Injection moulding shops use take-out robots to lift sprues and small round mouldings from the open mould. The robot's frame carries several grippers close together, so each must be slim and light. We need a small pneumatic three-jaw gripper for this work.

The parts are round, differ in diameter from job to job, and often hang slightly off centre. All three jaws must still press on them, without dragging the part or the frame sideways. Each station on the frame has one air hose, which is either pressurised or vented. Pressure must close the gripper, and venting must open it fully.

The frame's brackets are 5 mm plates with a plain 10.5 mm hole, meant for M10 × 1 stems held by nuts. The user must be able to turn the gripper to any angle before locking it.

| Item | Target or limit |
|---|---|
| Volume | 1,000 a year |
| Parts held | Round, 12 to 25 mm in diameter, up to 1 mm off centre |
| Payload | 0.3 kg, accelerated at up to 10 m/s² |
| Force at each jaw's tip | At least 20 N at 6 bar |
| Reach beyond the housing | At least 25 mm |
| Length, with hose fitting | At most 100 mm |
| Diameter swept in use | At most 42 mm |
| Mass | At most 140 g |
| Closing time | At most 0.1 s |
| Air | 6 bar nominal, 7 bar at most |
| Hose | 6 mm outside, 4 mm bore |
| Surroundings | 5 to 60 °C |
| Duty | One grip every 20 s, three shifts |

# The design

**What the grip has to do**

A 25 mm part that hangs 1 mm off centre needs an opening of 13.5 mm radius. A 12 mm part off centre the other way needs a jaw to reach in to 5 mm. Each tip therefore travels at least 8.5 mm, at least 25 mm beyond the housing, and ends with 20 N. Lifting 0.3 kg at 10 m/s² takes 0.3 × (9.8 + 10) = 5.9 N along the axis. One grip every 20 s is about 1.6 million a year, so springs and levers must be sized for endurance.

**Swinging fingers or sliding jaws**

Sliding jaws would stay parallel at every diameter. Inside a 42 mm circle, though, a radial guide has about 17 mm, and 8.5 mm of that is travel. The remaining 8.5 mm must carry 20 N at a lever of 30 mm. The pressures at its two ends act about 5.7 mm apart, so each is 20 × 30 / 5.7 = 105 N, and at a friction of 0.15 they cost 32 N, more than the grip itself.

A finger on a pin loses far less. I choose levers that swing 16 degrees, which moves the tips from a 29.6 mm circle to a 7.4 mm one. The price is that the gripping faces can be parallel at one diameter only. If that were the closed end, they would lean outward 13 to 16 degrees on a 25 mm part, which would need a friction of 0.33 to 0.37 to stay in. So I cut them 8 degrees off, with the heel set back: they are parallel at half swing, on an 18.5 mm part, and never lean more than 8 degrees either way.

**Three small cylinders instead of one**

One central piston with links would move all three fingers equally. On a part 1 mm off centre, one or two fingers would touch and the rest would hang in the air. So each finger gets its own radial cylinder, bored straight into the body. All three share one air signal and nothing else, so they press about equally wherever the part lies.

The piston pushes the finger's tail outward, and the tail keeps the piston in. The cylinder needs no cap, rod or link. Its front is open to the room and needs no vent.

**Bore, lever and tip force**

The tail's arm is 16.5 mm when open and 15.5 mm when closed, and the tip's arm is 39.3 mm. A 12 mm bore gives 0.6 × 113 = 68 N. Closed is the worst end: (68 − 2 seal drag) × 15.5 − 22 × 5.25 for the return spring leaves 907 N mm, or 23 N at the tip. Friction at pin and cam takes about 2 N of that. A 10 mm bore gives 47 N, and by the same sum only 15 N at the tip.

The three bores lie in one plane, 9.3 mm from the shoulder. Their floors would break into each other at a radius of 6 × tan 30° = 3.46 mm. I put them at 3.8 mm, which leaves 0.6 mm between neighbours. The same air stands on both sides of that web. From there, a 5.2 mm piston and a 4.5 mm stroke end at 13.5 mm, inside a body of 15 mm radius.

**Keeping the seal in a whole bore**

The finger's slot cuts into the cylinder's mouth. If it were deep there, the seal would run out into the gap. So the slot's floor rises to a sill at 12.3 mm radius beside the cylinder, and drops to 7.9 mm only beyond a 1.2 mm wall. With its lead-in, the bore is whole up to 11.8 mm. At full stroke the seal's heel reaches 11.3 mm.

**The finger**

The tail ends in a cam of 3 mm radius, 7.8 mm wide, on the piston's flat face. At 7 bar it pushes with 79 N, a peak contact pressure of about 250 MPa. Aluminium 6061-T6 first yields there at over 400 MPa, so the piston can be aluminium, hard anodised against wear.

The tail tapers with its load: 9 mm behind the pivot it carries 6 × 79 × 7.5 / (7.8 × 1.87²) = 130 MPa. In 6061, a stress that swings from 0 to 130 MPa uses 65 / 95 + 65 / 310 = 89 % of the fatigue limit before any notch or rough surface counts, so the fingers are 42CrMo4 steel. Each gripping face has 22 vee grooves, 0.45 mm deep, which leave teeth to bite into plastic.

With its heel set back, the blade is 4.5 mm thick, or 4 mm under the grooves. At 7 bar the tip presses hardest near the open end, with ((79 − 2) × 16.5 − 15 × 5.25) / 39.3 = 30 N. At the waist, 22 mm from the tip, that makes 30 × 22 / (7.8 × 4² / 6) = 32 MPa. Even three times as much at a groove's root stays below what the tail carries.

An empty finger stops when a flat ledge meets the slot's floor, before the tips can collide.

**Opening on one hose**

A double-acting cylinder would need a second hose, so a compression spring ahead of each pivot opens the finger. It gives about 15 N open and 22 N closed, which is 5 to 7 N at the piston against perhaps 2 N of seal drag. At 22 N its wire carries about 690 MPa, and the leaning seat adds bending. The estimated fatigue reserve is only a few per cent, so I can't ask it for more.

**Making a thousand a year**

I cut the body, fingers and pistons from bar and plate, which needs no moulds or dies. The body is turned from 6061-T6 in one piece with its M10 shank, then milled, bored and reamed by indexing, and anodised all over. The fingers are laser-cut from plate already tempered to 30 HRC, so no later hardening can distort them. Only the working faces are milled; then they are nickel-plated. The pistons are turned and the springs coiled.

Dowels, U-cup seals, nuts, gasket and hose barb are bought.

**Air and mounting**

Air enters an M5 barb in the end of the shank, runs down a 3 mm passage and branches through 2.5 mm feeds. There are no cables. Two thin nuts clamp the bracket between them, so the gripper locks at any angle. The full thread runs from 1.3 to 13.9 mm above the shoulder, so two 3.5 mm nuts and a 5 mm bracket fit on it with 0.6 mm to spare.

**Assembly and service**

Each seal is stretched over its piston's back, and the greased piston goes into its bore. The spring follows, then the finger, pressed down until its eye meets the slot's floor, 0.3 mm below its working place. The chamfer in its hole then catches the dowel, which stands in a 3.2 mm pilot and is pressed home. Nuts, gasket and barb come last, and air only after that. The pin holes run through, so a dowel can be driven back out to change a seal.

**Check against the brief**

- Volume: suited to cutting from stock; not costed.
- Diameters and offset: met for reach, with tip circles of 29.6 and 7.4 mm where 27 and 10 mm are needed. A centred 25 mm part enters 16 mm before it meets the leaning faces; 1 mm off centre, about 9 mm. One jaw can then touch 2.3 mm of tip travel, or about 10 ms, before the last; how far that pushes the part is to be tested.
- Payload: to be tested. A 12 mm part is held by the tips' edges alone and needs a friction of 5.9 / (3 × 20) = 0.10. A 25 mm part meets faces leaning 5 to 8 degrees, which tend to push it out, and needs at most tan 8° + 5.9 / (3 × 20) = 0.24, which polyethylene or acetal may reach only if the teeth bite. Across the axis, the same 5.9 N is held almost only by friction, since three equal forces don't centre the part.
- Tip force: about 21 N at the closed end by calculation; to be tested, since the seal's drag is not known.
- Reach: met, 29 mm against at least 25 mm.
- Length: met, 90 mm of the 100 mm allowed.
- Swept diameter: met, 39 mm, over the tips when open; the limit is 42 mm.
- Mass: met by estimate, 108 g, with 140 g as the most.
- Closing time: 4.5 mm at 90 mm/s is 0.05 s; to be tested.
- Air, hose and bracket: met. The seals are rated for 10 bar and see 7 at most, the barb is made for 6 × 4 mm hose, and the M10 shank passes the 10.5 mm hole, with 12.6 mm of full thread for 3.5 + 5 + 3.5 = 12 mm of nuts and bracket.
- Opening when vented: to be tested with the real seal.
- Temperature: to be tested at both ends.
- Duty: missed until the hose barb has its restrictor, since empty closing may break a finger. The rest is to be tested, with the spring as the weakest piece.

**What can still drop a part**

Repeated fast closing without a part would overstress a deep notch under each finger's heel, with 3.5 mm of steel behind it. The set-back heel allows a shallow one, which leaves 5 mm and halves the stress there for the same bending. That isn't shown to be enough, at the notch or at the teeth above it, and a finger that breaks there lets go. A throttle at the host can be forgotten, so the hose barb needs a fixed restrictor, its bore to be found by test within the 0.1 s for closing; it slows the opening too, and delays the full grip, which the robot must await before it pulls.

If the air fails, the gripper drops its part. So the instructions packed with each gripper forbid running it until two things are in place. Each station must have a non-return valve ahead of a control valve that stays put without current and, since air is then trapped, can be vented by hand; and the robot's path must have a fence, since a torn hose still lets the part fall.

The model that follows has a plain barb without the restrictor, and that holds up its release.

design.py (build123d, millimetres) builds the pieces and their assembly, and ends with product, the parts list, where each made piece names the folder of its shop programs. Its other words: bodies: what moves as one, the first standing still; joins: how the copies of a body hold; joints: a tree, each at 0 in the pose drawn; stops: copies that meet at the end of a range; followers: pushed along until they touch; springs: their two ends; order: each copy with the way it comes from, and how far; show: about six seconds of the product at work; stands: false if it is held, hung or bolted down; mounted: what a wall, door or bench holds; part_of: the larger machine; yearly: how many are made in a year; spec: the ratings, loads, sizes and flows of such a product; drives: what moves each axis; tools: tool points with their payload; tolerances: datums, sizes and fits that matter, by piece.

FILE: design.py
"""Three-jaw pneumatic angular gripper, single-acting: three radial pistons close three lever fingers, and springs open them."""
import math

from build123d import *


# Body. Depths run from the mounting shoulder toward the nose, radii from the axis.
BODY_D = 30
BODY_L = 35
SHOULDER_CHAMFER, NOSE_CHAMFER = 0.5, 0.8
JAWS = 3
SHANK_D = 10  # M10 x 1 mounting thread, ISO 261
SHANK_PITCH = 1
SHANK_L = 14.6
SHANK_CHAMFER = 0.7
RELIEF_D, RELIEF_W, RELIEF_FLANK = 8.6, 0.9, 0.4  # short thread relief; its flank leans as the thread's does, so the nut runs out freely
PORT_D, PORT_PITCH = 5, 0.8  # M5 air port, ISO 261
PORT_THREAD_L, PORT_DRILL_L = 7, 9.5
PASSAGE_D = 3  # air passage down the shank
FEED_D = 2.5  # from the passage into each cylinder
BORE_D = 12
BORE_DEPTH = 9.3
BORE_FLOOR_R = 3.8  # the piston's inner stop
SEAL_LEAD, SEAL_LEAD_ANGLE = 0.5, 30
SLOT_W = 8.2
SLOT_FLOOR_R = 7.9
SILL_R = 12.3  # the slot's floor rises beside the cylinder: at full stroke 0.5 of whole bore still lies ahead of the seal's heel
SILL_DEPTH, SILL_CORNER = 16.5, 3
PIVOT_R = 10.7
PIVOT_DEPTH = 25
PIN_HOLE_D = 2.985  # H7; once anodised, 0.02 to 0.035 tight on the ISO 8734 dowel
PIN_PILOT_D, PIN_PILOT_Y = 3.2, 7.4  # stands the dowel upright, and ends in a cone that leads it in
POCKET_D = 5.6  # spring pockets in body and finger
POCKET_FLOOR_R = 2.1
DRILL_POINT = 118

# Finger, drawn at half swing: x points outward, y from the pivot to the tip.
SWING = 16  # from open to the closing stop; the toothed faces are parallel halfway
LEAN = SWING / 2
FINGER_W = 7.8
TAIL_L = 17
TAIL_BACK_X = 4.9
TAIL_END_FILLET = 0.3
TAIL_FACE = 1.8  # pivot to the tail's inner face, which lies level, just over the sill, when the finger is open
TAIL_ROOT, TAIL_ROOT_FILLET = 5.3, 3  # pivot to the tail's root, along that face
CAM_R = 3  # the tail ends in a round, greased cam that bears on the piston over its whole width: 250 MPa at 7 bar
CAM_OFFSET, CAM_ARM = 1.3, 16.5  # pivot to the cam's centre, square to the tail's face and along it
CAM_FOOT_FILLET = 0.4
HUMP_Y, HUMP_FILLET = 9.8, 5
WAIST_Y, WAIST_FILLET = 17.8, 10
BLADE_BACK_X = 3
TIP_Y, TIP_FILLET = 39.9, 0.8
GRIP_OFFSET = 7  # pivot to the tip's gripping edge, square to the stop ledge
HEEL = 10.6  # pivot to the heel, along the stop ledge
NOTCH_W = 1.8  # between the heel and the stop ledge
NOTCH_OFFSET = 2.4  # pivot to the centre of the notch's root, toward the crests; shallow, to leave 5 of steel behind it
LEDGE_L = 3.4  # lies flat on the slot's floor at full swing
EYE_R = 2.5
PIVOT_HOLE_D, PIVOT_CHAMFER = 3.03, 0.4  # reamed H7, a greased running fit on the ISO 8734 dowel
SPRING_ARM, SEAT_X = 5.3, 3.9  # centre of the spring seat's floor
TEETH = 22
TOOTH_PITCH = 1.3
TOOTH_DEPTH = 0.45

# Piston
PISTON_D = BORE_D - 0.08  # h8; 0.04 to 0.1 of play once piston and bore are anodised
PISTON_CHAMFER, BACK_CHAMFER = 0.3, 0.2
BACK_LAND = 0.8
GROOVE_D, GROOVE_W = 9, 2.2  # for the 9 x 12 x 2 U-cup
RECESS_D, RECESS_DEPTH = 8, 0.4  # lets air under the piston while it sits on its stop

# Low-friction pneumatic U-cup 9 x 12 x 2, drawn free: its lips face the air, which spreads them, and are squeezed by 14 %.
SEAL_H = 2
SEAL_LIP_D = (8.8, 12.3)  # inside and outside
SEAL_HEEL_D = (9.1, 11.7)
SEAL_LIP_T, SEAL_CUP_DEPTH = 0.4, 1.1

# Return spring: 15 N open and 22 N closed, which is 5 to 7 N at the piston; the greased seal may drag 2 N at most
SPRING_D, SPRING_WIRE, SPRING_COILS, SPRING_FREE = 4.8, 0.75, 11, 16.7
SPRING_LEAN = 0.4

# Pivot pin, ISO 8734 3 m6 x 20
PIN_D, PIN_L = 3, 20
PIN_LEAD, PIN_LEAD_ANGLE = 0.5, 15
PIN_END_FILLET = 0.5

# Thin nuts, M10 x 1
NUT_AF, NUT_T = 14, 3.5
NUT_CORNER_D = 15.5
NUT_LEAD = 0.3
NUT_LIFT = 0.4  # the lower nut stands just off the shoulder
NUT_GAP = 4.1
LOWER_NUT_TURN, UPPER_NUT_TURN = 14, -2
HEX_CHAMFER_ANGLE = 30

# Hose barb, M5, for 6 x 4 hose, on its gasket
BARB_AF, BARB_HEX_H = 7, 2
BARB_FACE_D, BARB_CORNER_D = 6.8, 7.9
BARB_STUD_L = 6
BARB_STEM_D, BARB_STEM_L = 3.8, 2.2
BARB_RIDGE_D, BARB_RIDGE_L, BARB_LAND = 5, 2.6, 0.4
BARB_NECK_D, BARB_TIP_D = 3.5, 3.1
BARB_BORE = 2.4
BARB_TURN = 33
GASKET_D = 6.4
GASKET_GAP = 0.8  # as squeezed
GASKET_T = 1  # free

# Ratings
AIR_BAR, AIR_MOST_BAR = 6, 7
TIP_NEWTONS = 20  # the least at one fingertip, at 6 bar, after spring, seal and friction
PAYLOAD_KG = 0.3

SIN, COS, TAN = (f(math.radians(LEAN)) for f in (math.sin, math.cos, math.tan))


def on_jaw(inward, along):
    """A point of the finger, given square to its stop ledge and along it."""
    return (along * SIN - inward * COS, along * COS + inward * SIN)


def on_tail(outward, behind):
    """A point of the finger, given square to its tail's inner face and along it."""
    return (outward * COS + behind * SIN, outward * SIN - behind * COS)


JAW_TIP = (TIP_Y - GRIP_OFFSET * SIN) / COS
GRIP_X = on_jaw(GRIP_OFFSET, JAW_TIP)[0]  # the tooth crests, upright at half swing
HEEL_Y = (HEEL - GRIP_X * SIN) / COS
TOOTH_FIRST = (HEEL_Y + TIP_Y - (TEETH - 1) * TOOTH_PITCH) / 2
LEDGE_OFFSET = PIVOT_R - SLOT_FLOOR_R
LEDGE_END = HEEL - NOTCH_W
CAM_X, CAM_Y = on_tail(CAM_OFFSET, CAM_ARM)
STROKE = -2 * CAM_Y * SIN
PISTON_L = PIVOT_R + CAM_OFFSET - CAM_R - BORE_FLOOR_R  # its face touches the open finger's cam
SEAL_LEAD_W = SEAL_LEAD * math.tan(math.radians(SEAL_LEAD_ANGLE))
PASSAGE_DEPTH = BORE_DEPTH + PASSAGE_D / 2
POCKET_DEPTH = PIVOT_DEPTH + SPRING_ARM * COS
SPRING_FITTED = PIVOT_R + SEAT_X / COS + (SPRING_ARM * COS - SPRING_D / 2) * TAN - POCKET_FLOOR_R
SHOULDER_Z = PIVOT_DEPTH + math.hypot(GRIP_OFFSET, JAW_TIP)
PISTON_NEWTONS, PISTON_MOST_NEWTONS = (round(bar / 10 * math.pi / 4 * BORE_D**2) for bar in (AIR_BAR, AIR_MOST_BAR))
UP = (Align.CENTER, Align.CENTER, Align.MIN)


def drill_tip(d):
    return d / 2 / math.tan(math.radians(DRILL_POINT / 2))


def make_body():
    """Shoulder at z = 0, shank up, first finger toward +x."""
    with BuildPart() as body:
        with BuildSketch(Plane.XZ):
            with BuildLine():
                Polyline(
                    (0, -BODY_L),
                    (BODY_D / 2 - NOSE_CHAMFER, -BODY_L),
                    (BODY_D / 2, NOSE_CHAMFER - BODY_L),
                    (BODY_D / 2, -SHOULDER_CHAMFER),
                    (BODY_D / 2 - SHOULDER_CHAMFER, 0),
                    (RELIEF_D / 2, 0),
                    (RELIEF_D / 2, RELIEF_W),
                    (SHANK_D / 2, RELIEF_W + RELIEF_FLANK),
                    (SHANK_D / 2, SHANK_L - SHANK_CHAMFER),
                    (SHANK_D / 2 - SHANK_CHAMFER, SHANK_L),
                    (PORT_D / 2, SHANK_L),
                    (PORT_D / 2, SHANK_L - PORT_THREAD_L),
                    ((PORT_D - PORT_PITCH) / 2, SHANK_L - PORT_THREAD_L),
                    ((PORT_D - PORT_PITCH) / 2, SHANK_L - PORT_DRILL_L),
                    (PASSAGE_D / 2, SHANK_L - PORT_DRILL_L - drill_tip(PORT_D - PORT_PITCH - PASSAGE_D)),
                    (PASSAGE_D / 2, -PASSAGE_DEPTH),
                    (0, -PASSAGE_DEPTH - drill_tip(PASSAGE_D)),
                    close=True,
                )
            make_face()
        revolve(axis=Axis.Z)
        for k in range(JAWS):
            outward = Plane.YZ.rotated((0, 0, k * 360 / JAWS))
            across = Plane.XZ.rotated((0, 0, k * 360 / JAWS))
            # cylinder, the lead-in at its mouth, and its air feed
            with BuildSketch(outward.offset(BORE_FLOOR_R)):
                with Locations((0, -BORE_DEPTH)):
                    Circle(BORE_D / 2)
            extrude(amount=BODY_D / 2, mode=Mode.SUBTRACT)
            mouth = body.edges(Select.LAST).filter_by(GeomType.BSPLINE)
            chamfer(mouth, SEAL_LEAD_W, SEAL_LEAD, reference=body.faces().sort_by(SortBy.AREA)[-1])
            with BuildSketch(outward):
                with Locations((0, -BORE_DEPTH)):
                    Circle(FEED_D / 2)
            extrude(amount=BORE_FLOOR_R, mode=Mode.SUBTRACT)
            # finger slot: shallow over the sill, deep from there to the nose
            with BuildSketch(outward.offset(SILL_R)):
                with Locations((0, -BORE_DEPTH)):
                    Rectangle(SLOT_W, BODY_L, align=(Align.CENTER, Align.MAX))
            extrude(amount=BODY_D / 2, mode=Mode.SUBTRACT)
            with BuildSketch(outward.offset(SLOT_FLOOR_R)):
                with Locations((0, -SILL_DEPTH)):
                    RectangleRounded(SLOT_W, BODY_L, SILL_CORNER, align=(Align.CENTER, Align.MAX))
            extrude(amount=BODY_D / 2, mode=Mode.SUBTRACT)
            # lead-in at the sill, from wall to wall
            with BuildPart(mode=Mode.SUBTRACT):
                with Locations(outward.offset(SILL_R - SEAL_LEAD) * Pos(0, -BORE_DEPTH)):
                    Cone(BORE_D / 2, BORE_D / 2 + SEAL_LEAD_W, SEAL_LEAD, align=UP)
                    Box(SLOT_W, BORE_D, SEAL_LEAD, align=(Align.CENTER, Align.MAX, Align.MIN), mode=Mode.INTERSECT)
            # spring pocket
            with BuildSketch(outward.offset(POCKET_FLOOR_R)):
                with Locations((0, -POCKET_DEPTH)):
                    Circle(POCKET_D / 2)
            extrude(amount=BODY_D / 2, mode=Mode.SUBTRACT)
            # pin hole through both cheeks, and its pilot
            with BuildSketch(across):
                with Locations((PIVOT_R, -PIVOT_DEPTH)):
                    Circle(PIN_HOLE_D / 2)
            extrude(amount=BODY_D / 2, both=True, mode=Mode.SUBTRACT)
            with Locations(across.offset(PIN_PILOT_Y) * Pos(PIVOT_R, -PIVOT_DEPTH)):
                Cylinder(PIN_PILOT_D / 2, BODY_D / 2, align=UP, mode=Mode.SUBTRACT)
                Cone(0, PIN_PILOT_D / 2, drill_tip(PIN_PILOT_D), align=(Align.CENTER, Align.CENTER, Align.MAX), mode=Mode.SUBTRACT)
    return body.part


def on_eye(x, y, turn):
    """Where a line from (x, y) touches the eye, anticlockwise (1) or clockwise (-1) from there."""
    angle = math.atan2(y, x) + turn * math.acos(EYE_R / math.hypot(x, y))
    return (EYE_R * math.cos(angle), EYE_R * math.sin(angle))


def finger_outline(stock=0):
    """The finger's side, without teeth; stock stands on the cam, the tail's face, the tooth crests and the end of the stop ledge."""
    root, ledge = on_tail(TAIL_FACE, TAIL_ROOT), on_jaw(LEDGE_OFFSET, LEDGE_END - LEDGE_L)
    cam = CAM_R + stock
    cam_foot, cam_start = (on_tail(outward - 2 * stock, CAM_ARM - cam) for outward in (TAIL_FACE, CAM_OFFSET))
    cam_end = (CAM_X - math.sqrt(cam**2 - (TAIL_L + CAM_Y) ** 2), -TAIL_L)
    eye_start, eye_end = on_eye(*root, -1), on_eye(*ledge, 1)
    notch_top, notch_bottom = on_jaw(NOTCH_OFFSET, HEEL), on_jaw(NOTCH_OFFSET, LEDGE_END)
    back = {
        (TAIL_BACK_X, -TAIL_L): TAIL_END_FILLET,
        (TAIL_BACK_X, HUMP_Y): HUMP_FILLET,
        (BLADE_BACK_X, WAIST_Y): WAIST_FILLET,
        (BLADE_BACK_X, TIP_Y): TIP_FILLET,
    }
    with BuildSketch() as side:
        with BuildLine():
            Polyline(eye_start, root, cam_foot, cam_start)
            ThreePointArc(cam_start, on_tail(CAM_OFFSET - cam, CAM_ARM), cam_end)
            Polyline(cam_end, *back, (GRIP_X - stock, TIP_Y), (GRIP_X - stock, HEEL_Y), notch_top)
            ThreePointArc(notch_top, on_jaw(NOTCH_OFFSET - NOTCH_W / 2, HEEL - NOTCH_W / 2), notch_bottom)
            Polyline(notch_bottom, on_jaw(LEDGE_OFFSET + stock, LEDGE_END), ledge, eye_end)
            RadiusArc(eye_end, eye_start, -EYE_R)
        make_face()
        for corner, radius in {root: TAIL_ROOT_FILLET, cam_foot: CAM_FOOT_FILLET, **back}.items():
            fillet(side.vertices().sort_by_distance((*corner, 0))[0], radius)
    return side.sketch


def make_finger():
    """Pivot along z, through the origin."""
    with BuildPart() as finger:
        extrude(finger_outline(), amount=FINGER_W / 2, both=True)
        # teeth
        with BuildSketch():
            with Locations(*[(GRIP_X + TOOTH_DEPTH, TOOTH_FIRST + k * TOOTH_PITCH) for k in range(TEETH)]):
                Polygon((0, 0), (-2 * TOOTH_DEPTH, 2 * TOOTH_DEPTH), (-2 * TOOTH_DEPTH, -2 * TOOTH_DEPTH), align=None)
        extrude(amount=FINGER_W, both=True, mode=Mode.SUBTRACT)
        # spring seat
        with BuildSketch(Plane.YZ.offset(SEAT_X)):
            with Locations((SPRING_ARM, 0)):
                Circle(POCKET_D / 2)
        extrude(amount=-SEAT_X - LEDGE_OFFSET, mode=Mode.SUBTRACT)
        # pivot hole, chamfered on the side that the pin enters
        with Locations(Plane.YX.offset(FINGER_W / 2)):
            CounterSinkHole(PIVOT_HOLE_D / 2, PIVOT_HOLE_D / 2 + PIVOT_CHAMFER, counter_sink_angle=90)
    return finger.part


def make_piston():
    """Back at z = 0, face up."""
    r = PISTON_D / 2
    with BuildPart() as piston:
        with BuildSketch(Plane.XZ):
            with BuildLine():
                Polyline(
                    (0, PISTON_L),
                    (0, RECESS_DEPTH),
                    (RECESS_D / 2, RECESS_DEPTH),
                    (RECESS_D / 2, 0),
                    (r - BACK_CHAMFER, 0),
                    (r, BACK_CHAMFER),
                    (r, BACK_LAND),
                    (GROOVE_D / 2, BACK_LAND),
                    (GROOVE_D / 2, BACK_LAND + GROOVE_W),
                    (r, BACK_LAND + GROOVE_W),
                    (r, PISTON_L - PISTON_CHAMFER),
                    (r - PISTON_CHAMFER, PISTON_L),
                    close=True,
                )
            make_face()
        revolve(axis=Axis.Z)
    return piston.part


def make_seal():
    """Lips at z = 0, heel up."""
    (lip_in, lip_out), (heel_in, heel_out) = ([d / 2 for d in pair] for pair in (SEAL_LIP_D, SEAL_HEEL_D))
    with BuildPart() as seal:
        with BuildSketch(Plane.XZ):
            with BuildLine():
                Polyline(
                    (lip_in, 0), (lip_in + SEAL_LIP_T, 0), ((heel_in + heel_out) / 2, SEAL_CUP_DEPTH), (lip_out - SEAL_LIP_T, 0), (lip_out, 0),
                    (heel_out, SEAL_CUP_DEPTH), (heel_out, SEAL_H), (heel_in, SEAL_H), (heel_in, SEAL_CUP_DEPTH),
                    close=True,
                )
            make_face()
        revolve(axis=Axis.Z)
    return seal.part


def make_spring():
    # Drawn square-ended, up to the near edge of the finger's leaning seat
    with BuildPart() as spring:
        with BuildSketch():
            Circle(SPRING_D / 2)
            Circle(SPRING_D / 2 - SPRING_WIRE, mode=Mode.SUBTRACT)
        extrude(amount=SPRING_FITTED)
    return spring.part


def make_pin():
    """The lead, which goes in first, at z = 0."""
    with BuildPart() as pin:
        with Locations((0, 0, PIN_LEAD)):
            Cylinder(PIN_D / 2, PIN_L - PIN_LEAD, align=UP)
        Cone(PIN_D / 2 - PIN_LEAD * math.tan(math.radians(PIN_LEAD_ANGLE)), PIN_D / 2, PIN_LEAD, align=UP)
        rims = pin.edges().filter_by(GeomType.CIRCLE).sort_by(Axis.Z)
        fillet([rims[0], rims[-1]], PIN_END_FILLET)
    return pin.part


def make_nut():
    r, flat, corner = SHANK_D / 2, NUT_AF / 2 - NUT_LEAD, NUT_CORNER_D / 2
    drop = (corner - flat) * math.tan(math.radians(HEX_CHAMFER_ANGLE))
    with BuildPart() as nut:
        with BuildSketch(Plane.XZ):
            with BuildLine():
                Polyline(
                    (r, NUT_LEAD), (r + NUT_LEAD, 0), (flat, 0), (corner, drop),
                    (corner, NUT_T - drop), (flat, NUT_T), (r + NUT_LEAD, NUT_T), (r, NUT_T - NUT_LEAD),
                    close=True,
                )
            make_face()
        revolve(axis=Axis.Z)
        with BuildSketch():
            RegularPolygon(NUT_AF / 2, 6, major_radius=False)
        extrude(amount=NUT_T, mode=Mode.INTERSECT)
    return nut.part


def make_barb():
    """The hexagon's underside at z = 0, the stud below."""
    first = BARB_HEX_H + BARB_STEM_L
    second = first + BARB_RIDGE_L
    top = second + BARB_RIDGE_L
    flat, corner = BARB_FACE_D / 2, BARB_CORNER_D / 2
    drop = (corner - flat) * math.tan(math.radians(HEX_CHAMFER_ANGLE))
    with BuildPart() as barb:
        with BuildSketch(Plane.XZ):
            with BuildLine():
                Polyline(
                    (BARB_BORE / 2, -BARB_STUD_L), (PORT_D / 2 - PORT_PITCH / 2, -BARB_STUD_L), (PORT_D / 2, PORT_PITCH / 2 - BARB_STUD_L), (PORT_D / 2, 0),
                    (corner, 0), (corner, BARB_HEX_H - drop), (flat, BARB_HEX_H), (BARB_STEM_D / 2, BARB_HEX_H),
                    (BARB_STEM_D / 2, first), (BARB_RIDGE_D / 2, first), (BARB_RIDGE_D / 2, first + BARB_LAND),
                    (BARB_NECK_D / 2, second), (BARB_RIDGE_D / 2, second), (BARB_RIDGE_D / 2, second + BARB_LAND),
                    (BARB_TIP_D / 2, top), (BARB_BORE / 2, top),
                    close=True,
                )
            make_face()
        revolve(axis=Axis.Z)
        with BuildSketch():
            RegularPolygon(BARB_AF / 2, 6, major_radius=False)
        extrude(amount=top, both=True, mode=Mode.INTERSECT)
    return barb.part


def make_gasket():
    with BuildPart() as gasket:
        with BuildSketch():
            Circle(GASKET_D / 2)
            Circle(PORT_D / 2, mode=Mode.SUBTRACT)
        extrude(amount=GASKET_T)
    return gasket.part


SHOULDER = Pos(0, 0, SHOULDER_Z)
STATIONS = [SHOULDER * Rot(0, 0, k * 360 / JAWS - 90) for k in range(JAWS)]  # x outward, y along the pin
PIVOT = Pos(PIVOT_R, 0, -PIVOT_DEPTH)
FINGER = PIVOT * Rot(-90, 0, 0) * Rot(0, 0, -LEAN)
PISTON = Pos(BORE_FLOOR_R, 0, -BORE_DEPTH) * Rot(0, 90, 0)
SPRING = Pos(POCKET_FLOOR_R, 0, -POCKET_DEPTH) * Rot(0, 90 - SPRING_LEAN, 0)
BARB = SHOULDER * Pos(0, 0, SHANK_L + GASKET_GAP) * Rot(0, 0, BARB_TURN)


def point(place, x=0, y=0, z=0):
    return [round(v, 3) for v in (place * Pos(x, y, z)).position]


def way(place, x=0, y=0, z=0):
    return [round(v, 6) for v in (place * Pos(x, y, z)).position - place.position]


if __name__ == "__main__":
    finger, piston, seal, spring, pin, nut = make_finger(), make_piston(), make_seal(), make_spring(), make_pin(), make_nut()
    assembly = Compound(children=[
        STATIONS[0] * make_body(),  # Body-1
        *[s * FINGER * finger for s in STATIONS],  # Finger
        *[s * PIVOT * Pos(0, PIN_L / 2, 0) * Rot(90, 0, 0) * pin for s in STATIONS],  # Pivot pin
        *[s * PISTON * piston for s in STATIONS],  # Piston
        *[s * PISTON * Pos(0, 0, BACK_LAND + GROOVE_W - SEAL_H) * seal for s in STATIONS],  # Piston seal
        *[s * SPRING * spring for s in STATIONS],  # Return spring
        SHOULDER * Pos(0, 0, NUT_LIFT) * Rot(0, 0, LOWER_NUT_TURN) * nut,  # Mounting nut-1
        SHOULDER * Pos(0, 0, NUT_LIFT + NUT_T + NUT_GAP) * Rot(0, 0, UPPER_NUT_TURN) * nut,  # Mounting nut-2
        SHOULDER * Pos(0, 0, SHANK_L + (GASKET_GAP - GASKET_T) / 2) * make_gasket(),  # Barb gasket-1
        BARB * make_barb(),  # Hose barb-1
    ])

EACH = list(enumerate(STATIONS, 1))


def pistons(stroke):
    return {f"piston {n}": stroke for n, _ in EACH}


product = {
    "name": "Pneumatic three-jaw gripper",
    "yearly": 1000,
    "pieces": {
        "Body": {"folder": "body", "material": "aluminium 6061-T6", "finish": "#d4a785 anodised aluminium", "threads": [
            {"male": True, "d": SHANK_D, "pitch": SHANK_PITCH, "from": [0, 0, SHANK_L], "to": [0, 0, RELIEF_W + RELIEF_FLANK]},
            {"male": False, "d": PORT_D, "pitch": PORT_PITCH, "from": [0, 0, SHANK_L], "to": [0, 0, SHANK_L - PORT_THREAD_L]}]},
        "Finger": {"folder": "finger", "material": "alloy steel 42CrMo4", "finish": "#b8b1a4 satin nickel"},
        "Piston": {"folder": "piston", "material": "aluminium 6061-T6", "finish": "#3c3a38 hard anodised aluminium"},
        "Return spring": {"folder": "return_spring", "material": "spring steel", "finish": "blackened steel"},
        "Pivot pin": {"bought": "hardened dowel pin 3 m6 x 20, steel, ISO 8734", "material": "hardened steel, 60 HRC", "finish": "#bdbcb8 ground steel", "grams": 1.11},
        "Piston seal": {"bought": "pneumatic piston seal 9 x 12 x 2, nitrile u-cup, low friction, 10 bar", "material": "rubber NBR", "finish": "black rubber", "grams": 0.1},
        "Mounting nut": {"bought": "thin nut M10x1, hexagon 14, 3.5 thick, nickel-plated steel", "material": "steel", "finish": "nickel", "grams": 2.4,
                         "threads": [{"male": False, "d": SHANK_D, "pitch": SHANK_PITCH, "from": [0, 0, 0], "to": [0, 0, NUT_T]}]},
        "Barb gasket": {"bought": "flat gasket for M5 fittings, 5 x 6.4 x 1, nitrile on a steel core", "material": "rubber NBR", "finish": "black rubber", "grams": 0.05},
        "Hose barb": {"bought": "miniature hose barb fitting M5, hose 4 mm, hexagon 7, nickel-plated brass", "material": "brass", "finish": "nickel", "grams": 1.8,
                      "threads": [{"male": True, "d": PORT_D, "pitch": PORT_PITCH, "from": [0, 0, 0], "to": [0, 0, -BARB_STUD_L]}]},
    },
    "bodies": {
        "body": ["Body-1"],
        **{f"piston {n}": [f"Piston-{n}", f"Piston seal-{n}"] for n, _ in EACH},
        **{f"finger {n}": [f"Finger-{n}"] for n, _ in EACH},
    },
    "joins": [[f"Pivot pin-{n}", "Body-1", "press"] for n, _ in EACH],
    "joints": [
        *[{"name": f"piston {n}", "type": "slide", "on": "body", "moves": f"piston {n}", "at": point(s * PISTON), "axis": way(s, x=1), "range": [0, STROKE]} for n, s in EACH],
        *[{"name": f"finger {n}", "type": "hinge", "on": "body", "moves": f"finger {n}", "at": point(s * PIVOT), "axis": way(s, y=1), "range": [0, SWING]} for n, s in EACH],
    ],
    "followers": [{"joint": f"finger {n}", "between": [f"Finger-{n}", f"Piston-{n}"], "toward": -1} for n, _ in EACH],
    # Through the tail, the finger's closing stop also ends the piston's outward stroke.
    "stops": [
        *[{"joint": f"piston {n}", "at": 0, "between": [f"Piston-{n}", "Body-1"]} for n, _ in EACH],
        *[{"joint": f"finger {n}", "at": SWING, "between": [f"Finger-{n}", "Body-1"]} for n, _ in EACH],
    ],
    "springs": [{"copy": f"Return spring-{n}", "from": ["body", point(s * SPRING)], "to": [f"finger {n}", point(s * SPRING, z=SPRING_FITTED)]} for n, s in EACH],
    # Supply: compressed air, 4 to 7 bar, from the host's 3/2 valve through the one barb to all three cylinders. There are no electrics.
    "drives": [{"joint": f"piston {n}", "by": ["Body-1", f"Piston-{n}"], "rated": PISTON_NEWTONS, "peak": PISTON_MOST_NEWTONS, "speed": 90} for n, _ in EACH],
    "tools": [{"on": "Finger-1", "at": point(STATIONS[0] * FINGER, GRIP_X, (HEEL_Y + TIP_Y) / 2), "payload_kg": PAYLOAD_KG}],
    # Each seal is stretched over its piston's back. The piston is held by its flat face and goes in greased; its back land centres the lip in the lead-ins.
    # The finger is pushed down until its eye meets the slot's floor; the chamfer of its hole then catches the pin.
    # The body lies keyed in a nest, and a shouldered punch presses the pin until it is centred. The barb goes in with a thread sealant that locks it.
    "order": [
        {"put": ["Body-1"]},
        *[step for n, s in EACH for step in (
            {"group": f"sealed piston {n}", "steps": [{"put": [f"Piston-{n}"]}, {"put": [f"Piston seal-{n}"], "from": way(s, x=-1), "travel": 5}]},
            {"put": [f"@sealed piston {n}"], "from": way(s, x=1), "travel": 15},
            {"put": [f"Return spring-{n}"], "from": way(s, x=1), "travel": 15},
            {"put": [f"Finger-{n}"], "from": way(s, x=1), "travel": 15},
            {"put": [f"Pivot pin-{n}"], "from": way(s, y=-1), "travel": 25},
        )],
        {"put": ["Mounting nut-1"], "from": [0, 0, 1], "travel": 18},
        {"put": ["Mounting nut-2"], "from": [0, 0, 1], "travel": 10},
        {"put": ["Barb gasket-1"], "from": [0, 0, 1], "travel": 5},
        {"put": ["Hose barb-1"], "from": [0, 0, 1], "travel": 8},
    ],
    "show": [
        {"move": pistons(STROKE / 2), "seconds": 0.8},
        {"move": pistons(STROKE / 2), "seconds": 0.6},
        {"move": pistons(0), "seconds": 0.8},
        {"move": pistons(STROKE), "seconds": 1.2},
        {"move": pistons(STROKE), "seconds": 0.8},
        {"move": pistons(0), "seconds": 1.2},
    ],
    "stands": False,
    "mounted": ["Mounting nut-1", "Mounting nut-2"],  # they clamp the host's bracket between them, and lock only on it; the bracket is left out
    "part_of": "take-out robot",
    # Sizes are as machined. Slot floor, pin hole and ledge together hold the closing stop to 0.1, which is 0.7 at the fingertip and 0.2 at the seal.
    "tolerances": {
        "Body": {"general": "ISO 2768-mK", "datums": [[0, BODY_D / 3, 0], [-BODY_D / 2, 0, -BODY_L / 2], [PIVOT_R, SLOT_W / 2, -POCKET_DEPTH]], "features": [
            feature for turn in (Rot(0, 0, k * 360 / JAWS) for k in range(JAWS)) for feature in (
                {"at": point(turn * PISTON, z=BACK_LAND), "d": BORE_D, "size": "H8", "ra": 0.4},
                {"at": point(turn * PISTON, y=RECESS_D / 2), "place": 0.05},
                {"at": point(turn, SILL_R, 0, 0.5 - SILL_DEPTH), "place": 0.05},
                {"at": point(turn * PIVOT, y=SLOT_W / 2 + 1), "d": PIN_HOLE_D, "size": "H7", "position": 0.05},
                {"at": point(turn, SLOT_FLOOR_R, 0, -PIVOT_DEPTH - LEDGE_END), "place": 0.03},
            )]},
        "Finger": {"general": "ISO 2768-mK", "datums": [[TAIL_BACK_X / 2, 0, FINGER_W / 2], [PIVOT_HOLE_D / 2, 0, 0], [TAIL_BACK_X, 0, 0]], "features": [
            {"at": [0, 0, 0], "d": PIVOT_HOLE_D, "size": "H7", "ra": 0.8},
            {"at": [*on_jaw(LEDGE_OFFSET, LEDGE_END - 0.5), FINGER_W / 3], "place": 0.03},
            {"at": [*on_tail(TAIL_FACE, CAM_ARM - 2 * CAM_R), 0], "place": 0.05},
            {"at": [*on_tail(CAM_OFFSET - CAM_R, CAM_ARM), 0], "position": 0.1, "ra": 0.8}]},
        "Piston": {"general": "ISO 2768-fH", "datums": [[PISTON_D / 4, 0, PISTON_L], [PISTON_D / 2, 0, PISTON_L - 1]], "features": [
            *[{"at": [PISTON_D / 2, 0, z], "size": "h8", "ra": 0.8} for z in (BACK_LAND / 2, PISTON_L - 1)],
            {"at": [GROOVE_D / 2, 0, BACK_LAND + GROOVE_W / 2], "size": "h9", "ra": 0.8},
            {"at": [(GROOVE_D + PISTON_D) / 4, 0, BACK_LAND + GROOVE_W], "place": 0.05},
            {"at": [(GROOVE_D + PISTON_D) / 4, 0, 0], "place": 0.05}]},
    },
    "spec": {
        "grams": 108,
        "size": [None, None, 90],
        "mates": [["Body-1", "M10x1"]],
        "celsius": [5, 60],
        "flows": [{"of": "air", "bar": AIR_BAR, "in": point(BARB, z=BARB_HEX_H + BARB_STEM_L), "out": point(s * PISTON, z=-RECESS_DEPTH), "bore": 2} for s in STATIONS],
        "work": [{"drive": f"piston {n}", "by": "fluid", "out": f"finger {n}", "travel": SWING, "newtons": round(TIP_NEWTONS * JAW_TIP), "rated": PISTON_NEWTONS} for n, _ in EACH],
        "loads": [
            {"in": "Body-1", "bar": AIR_MOST_BAR},
            *[{"joint": f"piston {n}", "newtons": PISTON_MOST_NEWTONS} for n, _ in EACH],
        ],
    },
}
